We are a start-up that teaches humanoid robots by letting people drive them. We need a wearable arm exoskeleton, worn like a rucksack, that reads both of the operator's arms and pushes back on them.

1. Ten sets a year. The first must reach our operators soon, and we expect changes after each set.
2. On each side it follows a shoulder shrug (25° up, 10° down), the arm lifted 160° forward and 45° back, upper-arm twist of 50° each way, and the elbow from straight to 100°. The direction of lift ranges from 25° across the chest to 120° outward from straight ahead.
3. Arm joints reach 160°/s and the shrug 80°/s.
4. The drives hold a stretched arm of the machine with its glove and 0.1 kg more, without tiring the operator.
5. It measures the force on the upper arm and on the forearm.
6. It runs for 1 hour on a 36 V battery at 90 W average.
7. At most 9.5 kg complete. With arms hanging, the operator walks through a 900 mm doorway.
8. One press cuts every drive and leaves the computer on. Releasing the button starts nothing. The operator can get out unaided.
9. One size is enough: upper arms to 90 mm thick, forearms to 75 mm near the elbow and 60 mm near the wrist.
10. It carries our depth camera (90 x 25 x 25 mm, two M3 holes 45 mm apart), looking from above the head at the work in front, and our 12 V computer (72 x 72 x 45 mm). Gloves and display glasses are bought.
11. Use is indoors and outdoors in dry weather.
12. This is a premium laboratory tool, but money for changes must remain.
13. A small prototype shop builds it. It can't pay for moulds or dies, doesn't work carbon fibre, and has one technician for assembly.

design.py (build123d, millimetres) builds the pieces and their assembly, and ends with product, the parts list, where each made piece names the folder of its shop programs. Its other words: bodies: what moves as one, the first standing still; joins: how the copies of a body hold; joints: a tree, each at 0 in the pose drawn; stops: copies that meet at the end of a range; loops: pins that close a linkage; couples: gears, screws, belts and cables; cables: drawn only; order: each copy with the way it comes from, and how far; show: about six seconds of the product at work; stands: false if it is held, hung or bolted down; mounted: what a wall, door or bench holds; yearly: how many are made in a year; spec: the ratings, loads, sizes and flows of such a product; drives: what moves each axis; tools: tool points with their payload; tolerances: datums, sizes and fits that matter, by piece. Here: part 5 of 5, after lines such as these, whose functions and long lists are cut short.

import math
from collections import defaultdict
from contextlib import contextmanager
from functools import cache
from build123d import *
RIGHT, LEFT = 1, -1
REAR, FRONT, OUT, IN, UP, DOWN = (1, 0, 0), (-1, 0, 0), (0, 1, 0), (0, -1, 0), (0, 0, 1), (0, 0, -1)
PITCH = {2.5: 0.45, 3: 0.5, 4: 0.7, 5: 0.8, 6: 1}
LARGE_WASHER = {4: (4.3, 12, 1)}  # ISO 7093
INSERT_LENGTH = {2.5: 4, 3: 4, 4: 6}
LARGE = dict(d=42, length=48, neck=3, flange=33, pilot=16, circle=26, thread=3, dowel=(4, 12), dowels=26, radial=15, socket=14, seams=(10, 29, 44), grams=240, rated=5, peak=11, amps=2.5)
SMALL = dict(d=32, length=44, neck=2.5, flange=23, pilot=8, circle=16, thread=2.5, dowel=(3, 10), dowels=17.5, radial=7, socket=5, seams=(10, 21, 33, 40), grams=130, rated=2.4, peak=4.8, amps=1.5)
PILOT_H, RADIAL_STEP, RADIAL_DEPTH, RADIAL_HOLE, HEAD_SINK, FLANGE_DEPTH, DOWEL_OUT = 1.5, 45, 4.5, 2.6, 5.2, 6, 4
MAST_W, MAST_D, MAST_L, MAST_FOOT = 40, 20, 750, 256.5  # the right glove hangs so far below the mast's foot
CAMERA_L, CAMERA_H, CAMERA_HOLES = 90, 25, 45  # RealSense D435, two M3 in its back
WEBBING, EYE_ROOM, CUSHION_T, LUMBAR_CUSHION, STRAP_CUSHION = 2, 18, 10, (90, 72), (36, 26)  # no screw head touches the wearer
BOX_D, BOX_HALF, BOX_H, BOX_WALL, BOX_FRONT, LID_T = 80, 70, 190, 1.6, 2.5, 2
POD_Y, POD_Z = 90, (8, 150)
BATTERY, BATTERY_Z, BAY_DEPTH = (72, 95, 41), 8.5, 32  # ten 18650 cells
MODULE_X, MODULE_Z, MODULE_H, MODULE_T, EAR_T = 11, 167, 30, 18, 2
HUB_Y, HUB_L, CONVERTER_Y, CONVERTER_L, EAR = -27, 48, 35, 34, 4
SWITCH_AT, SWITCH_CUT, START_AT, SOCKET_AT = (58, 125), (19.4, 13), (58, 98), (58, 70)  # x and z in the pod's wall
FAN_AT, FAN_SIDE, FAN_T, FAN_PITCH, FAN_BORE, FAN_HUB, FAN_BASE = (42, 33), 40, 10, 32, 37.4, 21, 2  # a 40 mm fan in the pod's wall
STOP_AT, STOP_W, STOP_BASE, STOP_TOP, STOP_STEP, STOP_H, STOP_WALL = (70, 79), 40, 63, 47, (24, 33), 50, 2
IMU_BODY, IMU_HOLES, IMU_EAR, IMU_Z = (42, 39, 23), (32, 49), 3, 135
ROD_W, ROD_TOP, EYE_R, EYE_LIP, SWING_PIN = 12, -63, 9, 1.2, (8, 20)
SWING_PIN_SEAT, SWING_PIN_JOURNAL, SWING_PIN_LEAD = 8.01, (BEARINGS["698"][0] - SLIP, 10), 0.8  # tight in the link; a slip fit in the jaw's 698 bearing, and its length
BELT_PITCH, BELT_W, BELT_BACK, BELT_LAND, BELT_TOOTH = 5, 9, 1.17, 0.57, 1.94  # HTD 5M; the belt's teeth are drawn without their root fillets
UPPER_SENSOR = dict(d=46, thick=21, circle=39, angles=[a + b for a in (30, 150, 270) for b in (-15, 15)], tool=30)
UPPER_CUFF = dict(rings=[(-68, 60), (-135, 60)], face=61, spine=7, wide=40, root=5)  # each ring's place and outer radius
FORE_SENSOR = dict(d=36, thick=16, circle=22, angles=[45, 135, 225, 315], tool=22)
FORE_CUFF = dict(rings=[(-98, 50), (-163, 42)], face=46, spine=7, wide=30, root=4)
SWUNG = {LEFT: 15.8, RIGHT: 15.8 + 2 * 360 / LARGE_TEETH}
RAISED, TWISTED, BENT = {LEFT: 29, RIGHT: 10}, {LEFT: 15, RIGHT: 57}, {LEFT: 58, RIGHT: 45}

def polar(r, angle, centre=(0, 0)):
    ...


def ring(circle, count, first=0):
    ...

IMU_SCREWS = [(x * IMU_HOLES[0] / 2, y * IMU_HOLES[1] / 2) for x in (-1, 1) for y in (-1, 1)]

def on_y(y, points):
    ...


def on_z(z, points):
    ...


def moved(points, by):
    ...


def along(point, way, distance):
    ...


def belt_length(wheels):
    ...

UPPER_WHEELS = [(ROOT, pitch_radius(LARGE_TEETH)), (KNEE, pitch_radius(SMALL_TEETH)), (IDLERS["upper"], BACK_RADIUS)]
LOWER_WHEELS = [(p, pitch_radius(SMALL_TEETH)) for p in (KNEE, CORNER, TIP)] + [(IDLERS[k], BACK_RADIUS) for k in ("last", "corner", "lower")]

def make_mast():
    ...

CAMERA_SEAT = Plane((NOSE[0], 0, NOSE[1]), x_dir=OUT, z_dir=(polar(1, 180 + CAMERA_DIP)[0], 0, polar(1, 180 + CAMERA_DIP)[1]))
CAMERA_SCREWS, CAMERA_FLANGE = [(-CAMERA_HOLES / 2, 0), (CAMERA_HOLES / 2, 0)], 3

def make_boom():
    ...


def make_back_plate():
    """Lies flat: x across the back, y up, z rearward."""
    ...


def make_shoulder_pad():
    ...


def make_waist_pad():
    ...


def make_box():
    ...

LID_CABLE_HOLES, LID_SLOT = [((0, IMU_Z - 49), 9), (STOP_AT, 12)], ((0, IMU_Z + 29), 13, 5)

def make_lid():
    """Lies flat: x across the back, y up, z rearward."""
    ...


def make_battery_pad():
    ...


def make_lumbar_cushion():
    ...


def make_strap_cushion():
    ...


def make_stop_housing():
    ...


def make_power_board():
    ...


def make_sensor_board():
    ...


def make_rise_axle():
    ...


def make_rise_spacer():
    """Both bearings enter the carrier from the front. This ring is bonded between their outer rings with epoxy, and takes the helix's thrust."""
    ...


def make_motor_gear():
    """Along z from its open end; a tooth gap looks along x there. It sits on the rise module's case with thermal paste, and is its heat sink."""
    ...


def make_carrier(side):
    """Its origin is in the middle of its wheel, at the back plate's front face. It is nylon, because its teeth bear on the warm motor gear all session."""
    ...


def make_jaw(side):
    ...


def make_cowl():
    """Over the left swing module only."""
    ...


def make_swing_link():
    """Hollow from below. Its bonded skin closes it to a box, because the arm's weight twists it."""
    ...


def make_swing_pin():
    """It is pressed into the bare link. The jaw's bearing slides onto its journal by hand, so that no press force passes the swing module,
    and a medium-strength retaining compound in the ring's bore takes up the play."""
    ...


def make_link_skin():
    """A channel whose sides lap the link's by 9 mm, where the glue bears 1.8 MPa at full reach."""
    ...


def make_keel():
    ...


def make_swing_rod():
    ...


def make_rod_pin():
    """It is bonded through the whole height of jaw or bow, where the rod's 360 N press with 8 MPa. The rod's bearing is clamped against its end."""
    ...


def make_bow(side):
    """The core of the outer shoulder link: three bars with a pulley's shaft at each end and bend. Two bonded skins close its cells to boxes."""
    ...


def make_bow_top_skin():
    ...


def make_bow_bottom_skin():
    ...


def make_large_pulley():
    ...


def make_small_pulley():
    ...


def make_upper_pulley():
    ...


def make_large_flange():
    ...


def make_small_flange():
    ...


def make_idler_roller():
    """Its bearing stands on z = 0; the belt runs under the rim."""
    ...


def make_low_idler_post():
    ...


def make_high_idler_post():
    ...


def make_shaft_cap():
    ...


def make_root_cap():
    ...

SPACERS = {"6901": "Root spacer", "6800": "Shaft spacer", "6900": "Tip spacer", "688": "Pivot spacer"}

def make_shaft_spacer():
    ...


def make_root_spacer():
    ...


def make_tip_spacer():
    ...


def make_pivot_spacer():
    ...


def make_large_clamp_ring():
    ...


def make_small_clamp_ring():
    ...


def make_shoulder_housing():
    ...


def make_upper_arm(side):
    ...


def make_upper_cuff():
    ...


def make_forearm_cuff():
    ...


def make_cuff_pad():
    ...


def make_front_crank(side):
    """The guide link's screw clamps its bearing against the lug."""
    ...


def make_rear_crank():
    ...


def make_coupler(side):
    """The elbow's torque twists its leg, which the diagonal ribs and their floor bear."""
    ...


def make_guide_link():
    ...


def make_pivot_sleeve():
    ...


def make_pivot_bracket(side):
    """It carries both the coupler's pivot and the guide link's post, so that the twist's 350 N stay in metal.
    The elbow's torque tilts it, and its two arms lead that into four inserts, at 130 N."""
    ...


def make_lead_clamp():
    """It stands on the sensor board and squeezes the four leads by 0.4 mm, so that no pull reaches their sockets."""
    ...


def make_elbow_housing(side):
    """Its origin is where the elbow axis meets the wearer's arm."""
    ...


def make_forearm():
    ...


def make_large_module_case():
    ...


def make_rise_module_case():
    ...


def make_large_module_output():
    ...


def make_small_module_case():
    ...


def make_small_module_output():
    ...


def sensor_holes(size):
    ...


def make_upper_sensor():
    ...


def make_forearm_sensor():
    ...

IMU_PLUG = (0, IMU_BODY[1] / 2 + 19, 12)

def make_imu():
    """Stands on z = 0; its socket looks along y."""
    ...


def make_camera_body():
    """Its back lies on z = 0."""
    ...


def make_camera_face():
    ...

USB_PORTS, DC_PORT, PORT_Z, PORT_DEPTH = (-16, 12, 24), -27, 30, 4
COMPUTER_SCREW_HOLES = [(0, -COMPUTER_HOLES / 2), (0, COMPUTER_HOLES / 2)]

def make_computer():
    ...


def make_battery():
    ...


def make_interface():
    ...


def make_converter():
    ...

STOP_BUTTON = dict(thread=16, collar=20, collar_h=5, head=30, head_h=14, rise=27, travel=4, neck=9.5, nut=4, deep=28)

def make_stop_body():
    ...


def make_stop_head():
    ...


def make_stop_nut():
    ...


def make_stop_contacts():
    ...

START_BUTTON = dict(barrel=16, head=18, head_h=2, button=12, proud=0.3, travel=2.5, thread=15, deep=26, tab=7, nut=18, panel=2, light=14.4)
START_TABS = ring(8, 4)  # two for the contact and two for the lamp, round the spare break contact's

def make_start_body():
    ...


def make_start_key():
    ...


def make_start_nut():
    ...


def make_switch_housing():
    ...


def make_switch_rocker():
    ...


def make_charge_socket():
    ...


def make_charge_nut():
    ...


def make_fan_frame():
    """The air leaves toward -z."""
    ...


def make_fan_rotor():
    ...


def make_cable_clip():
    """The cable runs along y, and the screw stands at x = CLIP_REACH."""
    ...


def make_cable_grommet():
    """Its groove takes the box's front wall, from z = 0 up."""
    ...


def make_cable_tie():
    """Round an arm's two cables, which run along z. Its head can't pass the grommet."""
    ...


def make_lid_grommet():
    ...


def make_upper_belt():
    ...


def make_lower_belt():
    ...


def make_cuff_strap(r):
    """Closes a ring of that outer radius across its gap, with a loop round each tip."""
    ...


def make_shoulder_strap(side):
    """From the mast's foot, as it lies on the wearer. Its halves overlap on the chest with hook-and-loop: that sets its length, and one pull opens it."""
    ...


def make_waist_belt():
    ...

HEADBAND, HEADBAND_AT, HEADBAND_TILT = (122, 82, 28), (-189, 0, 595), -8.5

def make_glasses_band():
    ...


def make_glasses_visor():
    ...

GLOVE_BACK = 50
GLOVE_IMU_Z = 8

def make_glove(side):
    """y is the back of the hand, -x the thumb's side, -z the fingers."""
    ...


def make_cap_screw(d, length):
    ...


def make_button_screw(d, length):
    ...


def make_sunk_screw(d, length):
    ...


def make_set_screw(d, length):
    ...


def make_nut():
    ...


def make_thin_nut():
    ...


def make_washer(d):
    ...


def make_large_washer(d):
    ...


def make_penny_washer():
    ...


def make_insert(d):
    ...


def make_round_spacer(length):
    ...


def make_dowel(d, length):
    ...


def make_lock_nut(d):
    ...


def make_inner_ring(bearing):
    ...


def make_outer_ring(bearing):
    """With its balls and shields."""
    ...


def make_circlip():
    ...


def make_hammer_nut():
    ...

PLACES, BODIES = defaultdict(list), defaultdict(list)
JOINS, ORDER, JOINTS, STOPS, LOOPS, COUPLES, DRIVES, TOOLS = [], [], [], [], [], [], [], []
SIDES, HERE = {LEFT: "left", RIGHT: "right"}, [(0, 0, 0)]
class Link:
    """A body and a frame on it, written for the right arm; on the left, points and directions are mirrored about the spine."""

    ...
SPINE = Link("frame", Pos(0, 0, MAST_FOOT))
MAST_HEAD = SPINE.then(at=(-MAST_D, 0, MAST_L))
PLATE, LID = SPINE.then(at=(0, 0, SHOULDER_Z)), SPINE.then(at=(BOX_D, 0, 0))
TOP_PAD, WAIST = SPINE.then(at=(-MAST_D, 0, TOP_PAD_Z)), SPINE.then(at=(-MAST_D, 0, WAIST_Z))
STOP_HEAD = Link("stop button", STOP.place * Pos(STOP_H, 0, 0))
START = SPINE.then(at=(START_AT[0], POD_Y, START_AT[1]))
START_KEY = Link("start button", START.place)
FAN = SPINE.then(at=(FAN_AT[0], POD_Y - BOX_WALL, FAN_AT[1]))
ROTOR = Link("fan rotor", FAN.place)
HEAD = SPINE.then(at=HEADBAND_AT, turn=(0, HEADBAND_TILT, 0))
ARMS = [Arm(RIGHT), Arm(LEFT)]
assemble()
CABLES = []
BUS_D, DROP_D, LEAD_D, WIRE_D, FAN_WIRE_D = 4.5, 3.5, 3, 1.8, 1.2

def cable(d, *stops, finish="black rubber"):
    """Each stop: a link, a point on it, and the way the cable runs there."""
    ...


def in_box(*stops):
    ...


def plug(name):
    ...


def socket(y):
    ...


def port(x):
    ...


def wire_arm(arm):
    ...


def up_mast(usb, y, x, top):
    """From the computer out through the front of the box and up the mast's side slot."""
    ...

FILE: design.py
def wire_frame():
    hub, converter = [HUB_Y + 10 * k for k in (-1.5, -0.5, 0.5, 1.5)], [CONVERTER_Y + 10 * k for k in (-1, 0, 1)]
    camera = Link(SPINE.body, MAST_HEAD.place * CAMERA_SEAT.location)
    cable(LEAD_D, *up_mast(USB_PORTS[1], 29, -8.5, MAST_L - 75), (MAST_HEAD, (2, 24, -54), (-1, 0, 0.8)), (MAST_HEAD, (-34, 12, -36), (-0.7, -0.6, 1)),
          (MAST_HEAD, (-68, 0, -8), FRONT), (MAST_HEAD, (-140, 0, -8), FRONT), (MAST_HEAD, (-182, 16, -26), (-0.6, 1, -0.3)),
          (camera, (CAMERA_L / 2 + 12, 0, -4), UP), (camera, (CAMERA_L / 2, 0, 10), FRONT))
    cable(LEAD_D, *up_mast(USB_PORTS[2], 25.8, -11.5, 500), (SPINE, (-18, 25, 535), (-0.7, 0.1, 1)), (HEAD, (HEADBAND[0] + 12, 4, -30), (-0.6, -0.1, 1)), (HEAD, (HEADBAND[0] - 5, 0, -HEADBAND[2] / 2), (-0.3, 0, 1)))
    for pole, colour in ((1, "red rubber"), (-1, "black rubber")):
        lead, end = (40 + 2 * pole, BATTERY[1] / 2, BATTERY_Z + BATTERY[2] - 7), along(plug("battery"), UP, 2.5 * pole)
        cable(LEAD_D, *in_box((lead, OUT), (along(lead, OUT, 4), OUT), ((lead[0] + 6, 64, 54), UP), ((lead[0] - 4, 55, end[2] + 2), (-1, -0.7, 0)), (along(end, REAR, 12), FRONT), (end, FRONT)), finish=colour)
        lead, tag = along(lead, REAR, 14), (SOCKET_AT[0], POD_Y - 18, SOCKET_AT[1] + 4 * pole)
        cable(WIRE_D, *in_box((lead, OUT), ((lead[0] + 4, 57, 50), UP), ((tag[0] + 2, 60, tag[2] - 8), (0, 0.3, 1)), (tag, OUT)), finish=colour)
        lead, end, pair = (FAN_AT[0] - FAN_SIDE / 2, POD_Y - BOX_WALL - 1, FAN_AT[1]), along(socket(converter[1]), OUT, 2.5), 0.7 * pole
        way = [(lead, FRONT), ((14, 78, 35), IN), ((24, 72, 41), REAR), ((42, 73, 52), (0.6, 0.3, 1)), ((44, 82, 74), UP), ((38, 78, 138), (0, -0.5, 1)), ((46, 52, 152), (0, -1, 0.6)), (along(end, REAR, 10), FRONT), (end, FRONT)]
        cable(FAN_WIRE_D, *in_box(*[(along(p, REAR if run == UP else UP, pair), run) for p, run in way]), finish=colour)
        tab, end = (SWITCH_AT[0] + 3.5 + 3.5 * pole, POD_Y - 20, SWITCH_AT[1]), along(plug("switch"), OUT, 2 * pole)
        cable(WIRE_D, *in_box((tab, IN), ((48, end[1] + 4, 104), (-0.5, -0.2, -1)), (along(end, REAR, 16), FRONT), (end, FRONT)), finish="red rubber")
        for contact in (-1, 1):
            tab, end = (BOX_D + LID_T + STOP_H - STOP_BUTTON["deep"] - 6, STOP_AT[0] + 4.4 * contact, STOP_AT[1] + 6.7 * pole), along(plug("stop"), OUT, 2.5 * contact + 1.25 * pole)
            hole = (BOX_D, STOP_AT[0] + 1.5 * contact, STOP_AT[1] + 1.5 * pole)
            cable(WIRE_D, *in_box((tab, FRONT), (hole, FRONT), (along(hole, (-14, -26, 8), 1), (-0.6, -0.5, 0.7)), (along(end, REAR, 16), FRONT), (end, FRONT)), finish="yellow rubber")
    for k, (x, z) in enumerate(START_TABS):
        tab, end = (START_AT[0] + x, POD_Y - START_BUTTON["deep"] - START_BUTTON["tab"], START_AT[1] + z), along(plug("start"), OUT, 2 * k - 3)
        cable(FAN_WIRE_D, *in_box((tab, IN), ((START_AT[0] + x / 2, 38 + z / 2, START_AT[1] + 16), UP), (along(end, REAR, 26), (-1, 0.3, 0)), (end, FRONT)), finish="grey rubber")
    cable(LEAD_D, *in_box((plug("converter"), REAR), (along(plug("converter"), REAR, 24), REAR), ((54, 47, 135), UP), (along(socket(converter[2]), REAR, 12), FRONT), (socket(converter[2]), FRONT)), finish="red rubber")
    cable(LEAD_D, *in_box((socket(converter[1]), REAR), ((52, 0, 178), IN), ((44, -44, 166), (-0.2, -0.6, -1)), (along(port(DC_PORT), UP, 10), DOWN), (port(DC_PORT), DOWN)))
    cable(LEAD_D, *in_box((socket(converter[0]), REAR), (along(socket(converter[0]), REAR, 4), REAR), ((44, 6, MODULE_Z), IN), (along(socket(hub[3]), REAR, 4), FRONT), (socket(hub[3]), FRONT)))
    cable(LEAD_D, *in_box((socket(hub[0]), REAR), (along(socket(hub[0]), REAR, 2), REAR), (along(port(USB_PORTS[0]), UP, 24), DOWN), (port(USB_PORTS[0]), DOWN)))
    cable(LEAD_D, *in_box((socket(hub[2]), REAR), ((58, 14, 158), (0, 1, -0.3)), (along(plug("CAN"), REAR, 20), FRONT), (plug("CAN"), FRONT)), finish="grey rubber")
    imu, hole = (BOX_D + LID_T + IMU_PLUG[2], 0, IMU_Z - IMU_PLUG[1]), (BOX_D + LID_T, *LID_CABLE_HOLES[0][0])
    cable(LEAD_D, *in_box((imu, DOWN), (hole, FRONT), (along(hole, FRONT, 4), FRONT), ((66, -6, 102), UP), ((62, -26, 145), UP), (along(socket(hub[1]), REAR, 12), FRONT), (socket(hub[1]), FRONT)))


wire_frame()
for each in ARMS:
    wire_arm(each)


# ======================================================================== what each piece is
BLACK, BLUE, STEEL_GREY = "#2b2b2c plastic", "#a9d8ee plastic", "#8e9092 plastic"
CARBON, BRIGHT, ANODISED = "#29292b plastic", "aluminium", "#2b2b2c anodised aluminium"
MADE = [("PETG", BLACK, ["Box", "Cowl", "Shoulder housing", "Forearm", "Lead clamp", "Stop housing", "Keel", "Swing rod"]  # motors, computer and black parts in the sun get warmer than PLA bears
         + [f"{side} {name}" for name in ("jaw", "bow", "upper arm", "elbow housing") for side in ("Left", "Right")]),
        ("PA12", BLACK, ["Left carrier", "Right carrier"]),
        ("PLA", BLUE, ["Shoulder pad", "Waist pad", "Upper cuff", "Forearm cuff"]),
        ("PLA", STEEL_GREY, ["Boom"]),
        ("phenolic laminate", CARBON, ["Back plate", "Lid", "Guide link"]),
        ("aluminium 6063-T6", BRIGHT, ["Mast"]),
        ("aluminium 7075-T6", BRIGHT, ["Rise axle", "Pivot sleeve", "Large pulley", "Small pulley", "Upper pulley", "Shaft cap", "Root cap", "Low idler post", "High idler post", "Rod pin"]),
        ("aluminium 7075-T6", ANODISED, ["Left pivot bracket", "Right pivot bracket"]),
        ("aluminium 6061-T6", BRIGHT, [*SPACERS.values(), "Rise spacer", "Idler roller"]),
        ("aluminium 6061-T6", ANODISED, ["Motor gear", "Swing link", "Rear crank", "Left front crank", "Right front crank", "Left coupler", "Right coupler"]),
        ("aluminium 5052-H32", BRIGHT, ["Large flange", "Small flange"]),
        ("aluminium 5052-H32", ANODISED, ["Link skin", "Bow top skin", "Bow bottom skin"]),
        ("stainless steel 304", "stainless steel", ["Large clamp ring", "Small clamp ring"]),
        ("stainless steel 303", "stainless steel", ["Swing pin"]),
        ("foam", "#38383a plastic", ["Cuff pad", "Battery pad", "Lumbar cushion", "Strap cushion"]),
        ("FR4", "green plastic", ["Power board"]),
        ("FR4", "black plastic", ["Sensor board"])]
PIECES = {name: {"folder": name.lower().replace(" ", "_"), "material": material, "finish": finish} for material, finish, names in MADE for name in names}


def thread(d, start, way, depth, male=False, pitch=None):
    return {"male": male, "d": d, "pitch": pitch or PITCH[d], "from": list(start), "to": list(along(start, way, depth))}


def tapped(d, points, way, depth):
    return [thread(d, p, way, depth) for p in points]


def unit(sold_as, *parts):
    for name, material, finish, grams, *more in parts:
        PIECES[name] = {"bought": sold_as, "material": material, "finish": finish, "grams": grams, **(more[0] if more else {})}


def module_unit(name, size, case, flange, sockets="two sockets"):
    radial = [thread(2.5, (*polar(size["d"] / 2, a), -size["radial"]), (*polar(-1, a), 0), RADIAL_DEPTH) for a in range(0, 360, RADIAL_STEP)]
    unit(f"joint actuator {size['d']} x {size['length']}: brushless motor, strain wave gear 101:1, output bearing, two encoders and CAN driver, {sockets}, 24 to 48 V, {size['amps']} A peak",
         (f"{name} case", "aluminium", case, 0.85 * size["grams"], {"threads": radial}),
         (f"{name} output", "steel", flange, 0.15 * size["grams"], {"threads": tapped(size["thread"], on_z(0, ring(size["circle"], 6)), DOWN, FLANGE_DEPTH)}))


def sensor_unit(name, size, grams):
    threads = tapped(3, on_z(0, sensor_holes(size)), DOWN, 6) + tapped(3, on_z(-size["thick"], ring(size["tool"], 4, 45)), UP, 6)
    unit(f"six-axis force and torque sensor {size['d']} x {size['thick']}, CAN, 12 to 36 V 1 W", (name, "aluminium", BRIGHT, grams, {"threads": threads}))


SOFT = {"flexible": True}
module_unit("Large module", LARGE, "#e9e9e9 paint", "blackened steel")
module_unit("Rise module", LARGE, "#e9e9e9 paint", "blackened steel", "one socket on the axis")
module_unit("Small module", SMALL, BRIGHT, "stainless steel")
sensor_unit("Upper arm sensor", UPPER_SENSOR, 100)
sensor_unit("Forearm sensor", FORE_SENSOR, 50)
unit("inertial sensor, nine axes, CAN with switchable terminator, 9 to 36 V 0.5 W", ("Inertial sensor", "aluminium", "#b9b4ac paint", 55))
unit("depth camera 90 x 25 x 25, USB 3, 5 V 3 W", ("Depth camera", "aluminium", BRIGHT, 66, {"threads": tapped(3, on_z(0, CAMERA_SCREWS), UP, 4)}), ("Depth camera face", "glass", "#141416 plastic", 6))
unit("mini computer, N5105, 12 V 24 W, with fan", ("Computer", "ABS", "#47484c plastic", 200, {"threads": tapped(3, on_z(0, COMPUTER_SCREW_HOLES), UP, 6)}))
unit("lithium-ion battery pack 10S1P 36 V 3 Ah 25 A, with fuse, protection that cuts off at 30 V, balancer and thermistor", ("Battery", "PVC", "#2f5fa8 plastic", 505))
unit("axial fan 40 x 40 x 10, 12 V 1 W, 11 m3/h", ("Fan frame", "PBT-GF30", BLACK, 9.9), ("Fan rotor", "PBT-GF30", BLACK, 6.8))
unit("nylon P-clip 5 mm, 10 wide, M4, black", ("Cable clip", "PA6", BLACK, 0.6, SOFT))

unit("USB to CAN FD interface, three channels with switchable terminators, 12 V 2 W", ("Bus interface", "ABS", BLACK, 35))
unit("step-down converter 18 to 60 V in, 12 V 5 A out", ("Converter", "aluminium", BRIGHT, 40))
unit("emergency stop button 16 mm, 30 mm head, twist release, 2 NC",
     ("Stop button", "PA6", "#e0d040 plastic", 4, {"threads": [thread(16, (0, 0, -0.5), DOWN, 9, True, 1)]}), ("Stop button head", "PA6", "#f0484c plastic", 8),
     ("Stop button nut", "PA6", BLACK, 1, {"threads": [thread(16, (0, 0, -STOP_WALL), DOWN, STOP_BUTTON["nut"], pitch=1)]}), ("Stop button contacts", "PA6", BLACK, 9))
unit("panel push button 16 mm, momentary, flush, 3 A, lit 24 V",
     ("Start button", "stainless steel", "stainless steel", 13.7, {"threads": [thread(16, (0, 0, 0), DOWN, START_BUTTON["thread"], True, 1)]}), ("Start button key", "stainless steel", "stainless steel", 2.3),
     ("Start button nut", "brass", "zinc steel", 2.4, {"threads": [thread(16, (0, 0, -START_BUTTON["panel"]), DOWN, 3, pitch=1)]}))
unit("rectangular rocker switch 21 x 15, cut-out 19.2 x 13, 1-pole, 10 A", ("Main switch", "PA6", BLACK, 3.5), ("Main switch rocker", "PA6", BLACK, 0.8))
unit("charging socket for a 5.5 x 2.5 barrel plug and a 12 mm hole, 48 V 5 A", ("Charging socket", "PA6", BLACK, 3, {"threads": [thread(12, (0, 0, 0), DOWN, 14, True, 1)]}),
     ("Charging socket nut", "PA6", BLACK, 0.4, {"threads": [thread(12, (0, 0, -BOX_WALL), DOWN, 4.3, pitch=1)]}))
unit("display glasses with headband, USB, 5 V 2 W", ("Glasses", "PC", "#202022 plastic", 64), ("Glasses visor", "PC", "#dfe9ec plastic", 14))
unit("oval rubber grommet 21 x 7 for a 23 x 9 slot", ("Cable grommet", "rubber", "black rubber", 0.4))
unit("rubber grommet, bore 5, for a 9 mm hole in 2 mm sheet", ("Lid grommet", "rubber", "black rubber", 0.3))
unit("cable tie 2.5 x 100, nylon, 80 N", ("Cable tie", "PA6", BLACK, 0.1, SOFT))
unit("padded waist belt 80 wide, hook-and-loop", ("Waist belt", "fabric", "#454547 plastic", 110))
unit("shaft circlip DIN 471 20 x 1.2, groove 19 x 1.3", ("Circlip 20", "spring steel", "blackened steel", 1.3, SOFT))
unit("hammer nut for profile 20, slot 6, M4, steel", ("Slot nut M4", "steel", "zinc steel", 1.2, {"threads": [thread(4, (0, 0, 1.3), DOWN, 4.4)]}))
unit("large or penny washer M4, 16 x 1.2, zinc steel", ("Penny washer M4", "steel", "zinc steel", 1.8))
unit("large or penny washer ISO7093 M4, {1} x {2}, zinc steel".format(*LARGE_WASHER[4]), ("Large washer M4", "steel", "zinc steel", 0.8))
unit(f"aluminium round spacer M4 x {WEBBING}, plain, outside 8", (f"Round spacer {WEBBING}", "aluminium", BRIGHT, 0.2))
for name, wheels in (("Upper belt", UPPER_WHEELS), ("Lower belt", LOWER_WHEELS)):
    teeth = round(belt_length(wheels) / BELT_PITCH)
    unit(f"timing belt round-tooth 5 mm, 9 wide, endless, {teeth * BELT_PITCH} long, {teeth} teeth", (name, "rubber", "black rubber", round(0.17 * teeth), SOFT))
for z, r in UPPER_CUFF["rings"] + FORE_CUFF["rings"]:
    unit(f"hook-and-loop strap 20 x {2 * r + 90}", (f"Cuff strap {2 * r}", "fabric", BLUE, 4))
for side in ("Left", "Right"):
    unit(f"padded shoulder strap 36 wide with eyelets, adjustable and opening by hook-and-loop, {side.lower()}", (f"{side} shoulder strap", "fabric", "#454547 plastic", 50))
    unit(f"wireless force feedback data glove, {side.lower()} hand",
         (f"{side} glove", "PC-ABS", BLACK, 290, {"threads": tapped(3, on_y(GLOVE_BACK * (1 if side == "Right" else -1), moved(IMU_SCREWS, (0, GLOVE_IMU_Z))), IN if side == "Right" else OUT, 6)}))
STANDARDS = {"Cap screw": "ISO4762", "Button screw": "ISO7380", "Countersunk screw": "ISO10642", "Set screw": "ISO4026", "Washer": "ISO7089",
             "Nut": "ISO4032", "Thin nut": "ISO4035", "Lock nut": "ISO10511", "Dowel": "ISO2338"}
BRIGHT_SCREWS = ("Button screw M2.5x5", "Button screw M2.5x6", "Button screw M3x6", "Button screw M3x10", "Button screw M3x16", "Button screw M3x20", "Countersunk screw M5x40")
for name in PLACES:
    kind, _, size = name.rpartition(" ")
    if kind in STANDARDS:
        PIECES[name] = {"bought": f"{STANDARDS[kind]} {size}", "finish": "blackened steel" if "screw" in kind and name not in BRIGHT_SCREWS else "zinc steel"}
    elif kind == "Insert":
        PIECES[name] = {"bought": f"INSERT {size}x{INSERT_LENGTH[float(size[1:])]}"}
    elif kind.startswith("Bearing"):
        PIECES[name] = {"bought": f"BEARING {name.split()[1]}"}


def pose(right, left=None):
    drawn = lambda side: (0, SWUNG[side], RAISED[side], TWISTED[side], BENT[side])
    return {f"{SIDES[side]} {joint}": round(angle - start, 1) for side, angles in ((RIGHT, right), (LEFT, left or right))
            for joint, angle, start in zip(("rise", "swing", "raise", "twist", "elbow"), angles, drawn(side))}


SHOW = [{"move": pose((6, 12, 75, 0, 20)), "seconds": 1.3},
        {"move": pose((14, 52, 80, -30, 50)), "seconds": 1.3},
        {"move": pose((4, 30, 45, 10, 90), (22, 40, 150, -10, 25)), "seconds": 1.4},
        {"move": pose((2, 14, 45, 30, 75)), "seconds": 1.3},
        {"move": {joint: 0 for joint in pose((0,) * 5)}, "seconds": 1}]

if __name__ == "__main__":
    assembly = Compound(children=[
        *[place * make_box() for place in PLACES["Box"]],  # Box
        *[place * make_stop_housing() for place in PLACES["Stop housing"]],  # Stop housing
        *[place * make_motor_gear() for place in PLACES["Motor gear"]],  # Motor gear
        *[place * make_cowl() for place in PLACES["Cowl"]],  # Cowl
        *[place * make_keel() for place in PLACES["Keel"]],  # Keel
        *[place * make_swing_rod() for place in PLACES["Swing rod"]],  # Swing rod
        *[place * make_shoulder_housing() for place in PLACES["Shoulder housing"]],  # Shoulder housing
        *[place * make_rear_crank() for place in PLACES["Rear crank"]],  # Rear crank
        *[place * make_forearm() for place in PLACES["Forearm"]],  # Forearm
        *[place * make_carrier(LEFT) for place in PLACES["Left carrier"]],  # Left carrier
        *[place * make_carrier(RIGHT) for place in PLACES["Right carrier"]],  # Right carrier
        *[place * make_jaw(LEFT) for place in PLACES["Left jaw"]],  # Left jaw
        *[place * make_jaw(RIGHT) for place in PLACES["Right jaw"]],  # Right jaw
        *[place * make_bow(LEFT) for place in PLACES["Left bow"]],  # Left bow
        *[place * make_bow(RIGHT) for place in PLACES["Right bow"]],  # Right bow
        *[place * make_upper_arm(LEFT) for place in PLACES["Left upper arm"]],  # Left upper arm
        *[place * make_upper_arm(RIGHT) for place in PLACES["Right upper arm"]],  # Right upper arm
        *[place * make_front_crank(LEFT) for place in PLACES["Left front crank"]],  # Left front crank
        *[place * make_front_crank(RIGHT) for place in PLACES["Right front crank"]],  # Right front crank
        *[place * make_coupler(LEFT) for place in PLACES["Left coupler"]],  # Left coupler
        *[place * make_coupler(RIGHT) for place in PLACES["Right coupler"]],  # Right coupler
        *[place * make_elbow_housing(LEFT) for place in PLACES["Left elbow housing"]],  # Left elbow housing
        *[place * make_elbow_housing(RIGHT) for place in PLACES["Right elbow housing"]],  # Right elbow housing
        *[place * make_shoulder_pad() for place in PLACES["Shoulder pad"]],  # Shoulder pad
        *[place * make_waist_pad() for place in PLACES["Waist pad"]],  # Waist pad
        *[place * make_upper_cuff() for place in PLACES["Upper cuff"]],  # Upper cuff
        *[place * make_forearm_cuff() for place in PLACES["Forearm cuff"]],  # Forearm cuff
        *[place * make_boom() for place in PLACES["Boom"]],  # Boom
        *[place * make_back_plate() for place in PLACES["Back plate"]],  # Back plate
        *[place * make_lid() for place in PLACES["Lid"]],  # Lid
        *[place * make_swing_link() for place in PLACES["Swing link"]],  # Swing link
        *[place * make_link_skin() for place in PLACES["Link skin"]],  # Link skin
        *[place * make_bow_top_skin() for place in PLACES["Bow top skin"]],  # Bow top skin
        *[place * make_bow_bottom_skin() for place in PLACES["Bow bottom skin"]],  # Bow bottom skin
        *[place * make_pivot_bracket(LEFT) for place in PLACES["Left pivot bracket"]],  # Left pivot bracket
        *[place * make_pivot_bracket(RIGHT) for place in PLACES["Right pivot bracket"]],  # Right pivot bracket
        *[place * make_rod_pin() for place in PLACES["Rod pin"]],  # Rod pin
        *[place * make_swing_pin() for place in PLACES["Swing pin"]],  # Swing pin
        *[place * make_lead_clamp() for place in PLACES["Lead clamp"]],  # Lead clamp
        *[place * make_guide_link() for place in PLACES["Guide link"]],  # Guide link
        *[place * make_mast() for place in PLACES["Mast"]],  # Mast
        *[place * make_rise_axle() for place in PLACES["Rise axle"]],  # Rise axle
        *[place * make_rise_spacer() for place in PLACES["Rise spacer"]],  # Rise spacer
        *[place * make_pivot_sleeve() for place in PLACES["Pivot sleeve"]],  # Pivot sleeve
        *[place * make_large_pulley() for place in PLACES["Large pulley"]],  # Large pulley
        *[place * make_small_pulley() for place in PLACES["Small pulley"]],  # Small pulley
        *[place * make_upper_pulley() for place in PLACES["Upper pulley"]],  # Upper pulley
        *[place * make_shaft_cap() for place in PLACES["Shaft cap"]],  # Shaft cap
        *[place * make_root_cap() for place in PLACES["Root cap"]],  # Root cap
        *[place * make_low_idler_post() for place in PLACES["Low idler post"]],  # Low idler post
        *[place * make_high_idler_post() for place in PLACES["High idler post"]],  # High idler post
        *[place * make_shaft_spacer() for place in PLACES["Shaft spacer"]],  # Shaft spacer
        *[place * make_root_spacer() for place in PLACES["Root spacer"]],  # Root spacer
        *[place * make_tip_spacer() for place in PLACES["Tip spacer"]],  # Tip spacer
        *[place * make_pivot_spacer() for place in PLACES["Pivot spacer"]],  # Pivot spacer
        *[place * make_idler_roller() for place in PLACES["Idler roller"]],  # Idler roller
        *[place * make_large_flange() for place in PLACES["Large flange"]],  # Large flange
        *[place * make_small_flange() for place in PLACES["Small flange"]],  # Small flange
        *[place * make_large_clamp_ring() for place in PLACES["Large clamp ring"]],  # Large clamp ring
        *[place * make_small_clamp_ring() for place in PLACES["Small clamp ring"]],  # Small clamp ring
        *[place * make_cuff_pad() for place in PLACES["Cuff pad"]],  # Cuff pad
        *[place * make_battery_pad() for place in PLACES["Battery pad"]],  # Battery pad
        *[place * make_lumbar_cushion() for place in PLACES["Lumbar cushion"]],  # Lumbar cushion
        *[place * make_strap_cushion() for place in PLACES["Strap cushion"]],  # Strap cushion
        *[place * make_power_board() for place in PLACES["Power board"]],  # Power board
        *[place * make_sensor_board() for place in PLACES["Sensor board"]],  # Sensor board
        *[place * make_rise_module_case() for place in PLACES["Rise module case"]],  # Rise module case
        *[place * make_large_module_output() for place in PLACES["Rise module output"]],  # Rise module output
        *[place * make_large_module_case() for place in PLACES["Large module case"]],  # Large module case
        *[place * make_large_module_output() for place in PLACES["Large module output"]],  # Large module output
        *[place * make_small_module_case() for place in PLACES["Small module case"]],  # Small module case
        *[place * make_small_module_output() for place in PLACES["Small module output"]],  # Small module output
        *[place * make_upper_sensor() for place in PLACES["Upper arm sensor"]],  # Upper arm sensor
        *[place * make_forearm_sensor() for place in PLACES["Forearm sensor"]],  # Forearm sensor
        *[place * make_imu() for place in PLACES["Inertial sensor"]],  # Inertial sensor
        *[place * make_camera_body() for place in PLACES["Depth camera"]],  # Depth camera
        *[place * make_camera_face() for place in PLACES["Depth camera face"]],  # Depth camera face
        *[place * make_computer() for place in PLACES["Computer"]],  # Computer
        *[place * make_battery() for place in PLACES["Battery"]],  # Battery
        *[place * make_fan_frame() for place in PLACES["Fan frame"]],  # Fan frame
        *[place * make_fan_rotor() for place in PLACES["Fan rotor"]],  # Fan rotor
        *[place * make_cable_clip() for place in PLACES["Cable clip"]],  # Cable clip
        *[place * make_interface() for place in PLACES["Bus interface"]],  # Bus interface
        *[place * make_converter() for place in PLACES["Converter"]],  # Converter
        *[place * make_stop_body() for place in PLACES["Stop button"]],  # Stop button
        *[place * make_stop_head() for place in PLACES["Stop button head"]],  # Stop button head
        *[place * make_stop_nut() for place in PLACES["Stop button nut"]],  # Stop button nut
        *[place * make_stop_contacts() for place in PLACES["Stop button contacts"]],  # Stop button contacts
        *[place * make_start_body() for place in PLACES["Start button"]],  # Start button
        *[place * make_start_key() for place in PLACES["Start button key"]],  # Start button key
        *[place * make_start_nut() for place in PLACES["Start button nut"]],  # Start button nut
        *[place * make_switch_housing() for place in PLACES["Main switch"]],  # Main switch
        *[place * make_switch_rocker() for place in PLACES["Main switch rocker"]],  # Main switch rocker
        *[place * make_charge_socket() for place in PLACES["Charging socket"]],  # Charging socket
        *[place * make_charge_nut() for place in PLACES["Charging socket nut"]],  # Charging socket nut
        *[place * make_glasses_band() for place in PLACES["Glasses"]],  # Glasses
        *[place * make_glasses_visor() for place in PLACES["Glasses visor"]],  # Glasses visor
        *[place * make_cable_grommet() for place in PLACES["Cable grommet"]],  # Cable grommet
        *[place * make_lid_grommet() for place in PLACES["Lid grommet"]],  # Lid grommet
        *[place * make_cable_tie() for place in PLACES["Cable tie"]],  # Cable tie
        *[place * make_waist_belt() for place in PLACES["Waist belt"]],  # Waist belt
        *[place * make_circlip() for place in PLACES["Circlip 20"]],  # Circlip 20
        *[place * make_hammer_nut() for place in PLACES["Slot nut M4"]],  # Slot nut M4
        *[place * make_penny_washer() for place in PLACES["Penny washer M4"]],  # Penny washer M4
        *[place * make_large_washer(4) for place in PLACES["Large washer M4"]],  # Large washer M4
        *[place * make_round_spacer(2) for place in PLACES["Round spacer 2"]],  # Round spacer 2
        *[place * make_upper_belt() for place in PLACES["Upper belt"]],  # Upper belt
        *[place * make_lower_belt() for place in PLACES["Lower belt"]],  # Lower belt
        *[place * make_cuff_strap(60) for place in PLACES["Cuff strap 120"]],  # Cuff strap 120
        *[place * make_cuff_strap(50) for place in PLACES["Cuff strap 100"]],  # Cuff strap 100
        *[place * make_cuff_strap(42) for place in PLACES["Cuff strap 84"]],  # Cuff strap 84
        *[place * make_shoulder_strap(LEFT) for place in PLACES["Left shoulder strap"]],  # Left shoulder strap
        *[place * make_glove(LEFT) for place in PLACES["Left glove"]],  # Left glove
        *[place * make_shoulder_strap(RIGHT) for place in PLACES["Right shoulder strap"]],  # Right shoulder strap
        *[place * make_glove(RIGHT) for place in PLACES["Right glove"]],  # Right glove
        *[place * make_inner_ring("624") for place in PLACES["Bearing 624 inner ring"]],  # Bearing 624 inner ring
        *[place * make_outer_ring("624") for place in PLACES["Bearing 624 outer ring"]],  # Bearing 624 outer ring
        *[place * make_inner_ring("6800") for place in PLACES["Bearing 6800 inner ring"]],  # Bearing 6800 inner ring
        *[place * make_outer_ring("6800") for place in PLACES["Bearing 6800 outer ring"]],  # Bearing 6800 outer ring
        *[place * make_inner_ring("6804") for place in PLACES["Bearing 6804 inner ring"]],  # Bearing 6804 inner ring
        *[place * make_outer_ring("6804") for place in PLACES["Bearing 6804 outer ring"]],  # Bearing 6804 outer ring
        *[place * make_inner_ring("688") for place in PLACES["Bearing 688 inner ring"]],  # Bearing 688 inner ring
        *[place * make_outer_ring("688") for place in PLACES["Bearing 688 outer ring"]],  # Bearing 688 outer ring
        *[place * make_inner_ring("6900") for place in PLACES["Bearing 6900 inner ring"]],  # Bearing 6900 inner ring
        *[place * make_outer_ring("6900") for place in PLACES["Bearing 6900 outer ring"]],  # Bearing 6900 outer ring
        *[place * make_inner_ring("6901") for place in PLACES["Bearing 6901 inner ring"]],  # Bearing 6901 inner ring
        *[place * make_outer_ring("6901") for place in PLACES["Bearing 6901 outer ring"]],  # Bearing 6901 outer ring
        *[place * make_inner_ring("698") for place in PLACES["Bearing 698 inner ring"]],  # Bearing 698 inner ring
        *[place * make_outer_ring("698") for place in PLACES["Bearing 698 outer ring"]],  # Bearing 698 outer ring
        *[place * make_button_screw(2.5, 5) for place in PLACES["Button screw M2.5x5"]],  # Button screw M2.5x5
        *[place * make_button_screw(2.5, 6) for place in PLACES["Button screw M2.5x6"]],  # Button screw M2.5x6
        *[place * make_button_screw(2.5, 8) for place in PLACES["Button screw M2.5x8"]],  # Button screw M2.5x8
        *[place * make_button_screw(3, 10) for place in PLACES["Button screw M3x10"]],  # Button screw M3x10
        *[place * make_button_screw(3, 12) for place in PLACES["Button screw M3x12"]],  # Button screw M3x12
        *[place * make_button_screw(3, 16) for place in PLACES["Button screw M3x16"]],  # Button screw M3x16
        *[place * make_button_screw(3, 20) for place in PLACES["Button screw M3x20"]],  # Button screw M3x20
        *[place * make_button_screw(3, 6) for place in PLACES["Button screw M3x6"]],  # Button screw M3x6
        *[place * make_button_screw(3, 8) for place in PLACES["Button screw M3x8"]],  # Button screw M3x8
        *[place * make_button_screw(4, 10) for place in PLACES["Button screw M4x10"]],  # Button screw M4x10
        *[place * make_button_screw(4, 12) for place in PLACES["Button screw M4x12"]],  # Button screw M4x12
        *[place * make_button_screw(4, 16) for place in PLACES["Button screw M4x16"]],  # Button screw M4x16
        *[place * make_button_screw(4, 20) for place in PLACES["Button screw M4x20"]],  # Button screw M4x20
        *[place * make_button_screw(4, 8) for place in PLACES["Button screw M4x8"]],  # Button screw M4x8
        *[place * make_cap_screw(2.5, 12) for place in PLACES["Cap screw M2.5x12"]],  # Cap screw M2.5x12
        *[place * make_cap_screw(2.5, 30) for place in PLACES["Cap screw M2.5x30"]],  # Cap screw M2.5x30
        *[place * make_cap_screw(2.5, 6) for place in PLACES["Cap screw M2.5x6"]],  # Cap screw M2.5x6
        *[place * make_cap_screw(2.5, 8) for place in PLACES["Cap screw M2.5x8"]],  # Cap screw M2.5x8
        *[place * make_cap_screw(3, 10) for place in PLACES["Cap screw M3x10"]],  # Cap screw M3x10
        *[place * make_cap_screw(3, 16) for place in PLACES["Cap screw M3x16"]],  # Cap screw M3x16
        *[place * make_cap_screw(3, 20) for place in PLACES["Cap screw M3x20"]],  # Cap screw M3x20
        *[place * make_cap_screw(3, 6) for place in PLACES["Cap screw M3x6"]],  # Cap screw M3x6
        *[place * make_cap_screw(4, 12) for place in PLACES["Cap screw M4x12"]],  # Cap screw M4x12
        *[place * make_cap_screw(4, 35) for place in PLACES["Cap screw M4x35"]],  # Cap screw M4x35
        *[place * make_cap_screw(4, 45) for place in PLACES["Cap screw M4x45"]],  # Cap screw M4x45
        *[place * make_sunk_screw(3, 10) for place in PLACES["Countersunk screw M3x10"]],  # Countersunk screw M3x10
        *[place * make_sunk_screw(3, 12) for place in PLACES["Countersunk screw M3x12"]],  # Countersunk screw M3x12
        *[place * make_sunk_screw(3, 16) for place in PLACES["Countersunk screw M3x16"]],  # Countersunk screw M3x16
        *[place * make_sunk_screw(5, 12) for place in PLACES["Countersunk screw M5x12"]],  # Countersunk screw M5x12
        *[place * make_sunk_screw(5, 35) for place in PLACES["Countersunk screw M5x35"]],  # Countersunk screw M5x35
        *[place * make_sunk_screw(5, 40) for place in PLACES["Countersunk screw M5x40"]],  # Countersunk screw M5x40
        *[place * make_set_screw(4, 12) for place in PLACES["Set screw M4x12"]],  # Set screw M4x12
        *[place * make_dowel(3, 8) for place in PLACES["Dowel 3x8"]],  # Dowel 3x8
        *[place * make_dowel(3, 10) for place in PLACES["Dowel 3x10"]],  # Dowel 3x10
        *[place * make_dowel(4, 12) for place in PLACES["Dowel 4x12"]],  # Dowel 4x12
        *[place * make_dowel(5, 20) for place in PLACES["Dowel 5x20"]],  # Dowel 5x20
        *[place * make_dowel(6, 16) for place in PLACES["Dowel 6x16"]],  # Dowel 6x16
        *[place * make_insert(2.5) for place in PLACES["Insert M2.5"]],  # Insert M2.5
        *[place * make_insert(3) for place in PLACES["Insert M3"]],  # Insert M3
        *[place * make_insert(4) for place in PLACES["Insert M4"]],  # Insert M4
        *[place * make_lock_nut(3) for place in PLACES["Lock nut M3"]],  # Lock nut M3
        *[place * make_lock_nut(5) for place in PLACES["Lock nut M5"]],  # Lock nut M5
        *[place * make_nut() for place in PLACES["Nut M4"]],  # Nut M4
        *[place * make_thin_nut() for place in PLACES["Thin nut M4"]],  # Thin nut M4
        *[place * make_washer(4) for place in PLACES["Washer M4"]],  # Washer M4
    ])

product = {
    "name": "Teleoperation exoskeleton", "yearly": 10,
    "pieces": PIECES, "bodies": dict(BODIES), "joins": JOINS, "order": ORDER,
    "tolerances": {"Swing pin": {"features": [{"at": [SWING_PIN_SEAT / 2, 0, (SWING_PIN_JOURNAL[1] + SWING_PIN[1]) / 2], "size": "js7"}]}},
    "joints": JOINTS, "stops": STOPS, "loops": LOOPS, "couples": COUPLES, "drives": DRIVES, "tools": TOOLS, "show": SHOW,
    # Rail             Source                                                        Feeds
    # 36 V, 25 A       battery, on J1, 42 V full and cut off at 30 V, which leaves   the three fuses of the power board
    #                  25 V at the drives' peak; charged through its own socket
    # 36 V, 10 A       each side: fuse, relay K1 or K2, and in series a transistor   that side's five modules, 9.5 A at their peak, through fuses of
    #                  that closes softly, so that the relay switches no inrush      7 A (arm) and 3 A (rise); its sensor board
    # 36 V, 5 A        fuse F3, main switch on J6                                    the converter on J8; the stop circuit
    # 12 V, 5 A        converter                                                     computer, 2 A; bus interface and the lid's sensor, 0.3 A; the box's fan, 0.1 A
    # 12 V, 0.5 A      each sensor board: a 0.5 A fuse and a step-down converter     that arm's four sensors, 3 W
    # 5 V, 0.9 A each  the computer's USB ports                                      depth camera, glasses; their cables run up the mast's slot
    #
    # Load                               Driver or input                             Cable
    # rise module, 2.5 A                 its own driver and two encoders, on CAN     J3 or J5, 3.5 mm (2 x 0.5 mm2 and a pair), through the rise axle
    # swing 1.5 A, raise 2.5 A,          each its own driver and two encoders,       J2 or J4, 4.5 mm (2 x 0.75 mm2 and a pair), through the rise axle and on
    # twist 1.5 A, elbow 1.5 A           on CAN                                      from module to module, by clips and eyes, to the sensor board
    # two force sensors, inertial        CAN                                         3 mm, each from its own socket of the sensor board
    # sensors of forearm and glove
    # inertial sensor on the lid         third channel of the bus interface          3 mm, through the lid; both ends' terminators are switched on
    # each side's CAN pair               a channel of the bus interface              J9; 120 ohms on the power board and on the sensor board
    # fan, always on                     none                                        a pair, from the converter's plug for the computer
    # stop button, 2 NC                  one contact drops the relays, the other     J7; either cuts all ten drives, and the computer stays on
    #                                    the transistors
    # start button, NO, with its lamp    latches the relays, if both had dropped     J10; a released stop starts nothing, and the lamp shows the drives' own rails
    # There are no brakes, which would trap the wearer. The gloves have their own cells and radio.
    "cables": CABLES,
    "stands": False, "mounted": ["Left shoulder strap-1", "Right shoulder strap-1", "Waist belt-1"],
    "spec": {"grams": 7410, "volts": 36, "watts": 90, "run_hours": 1},
}
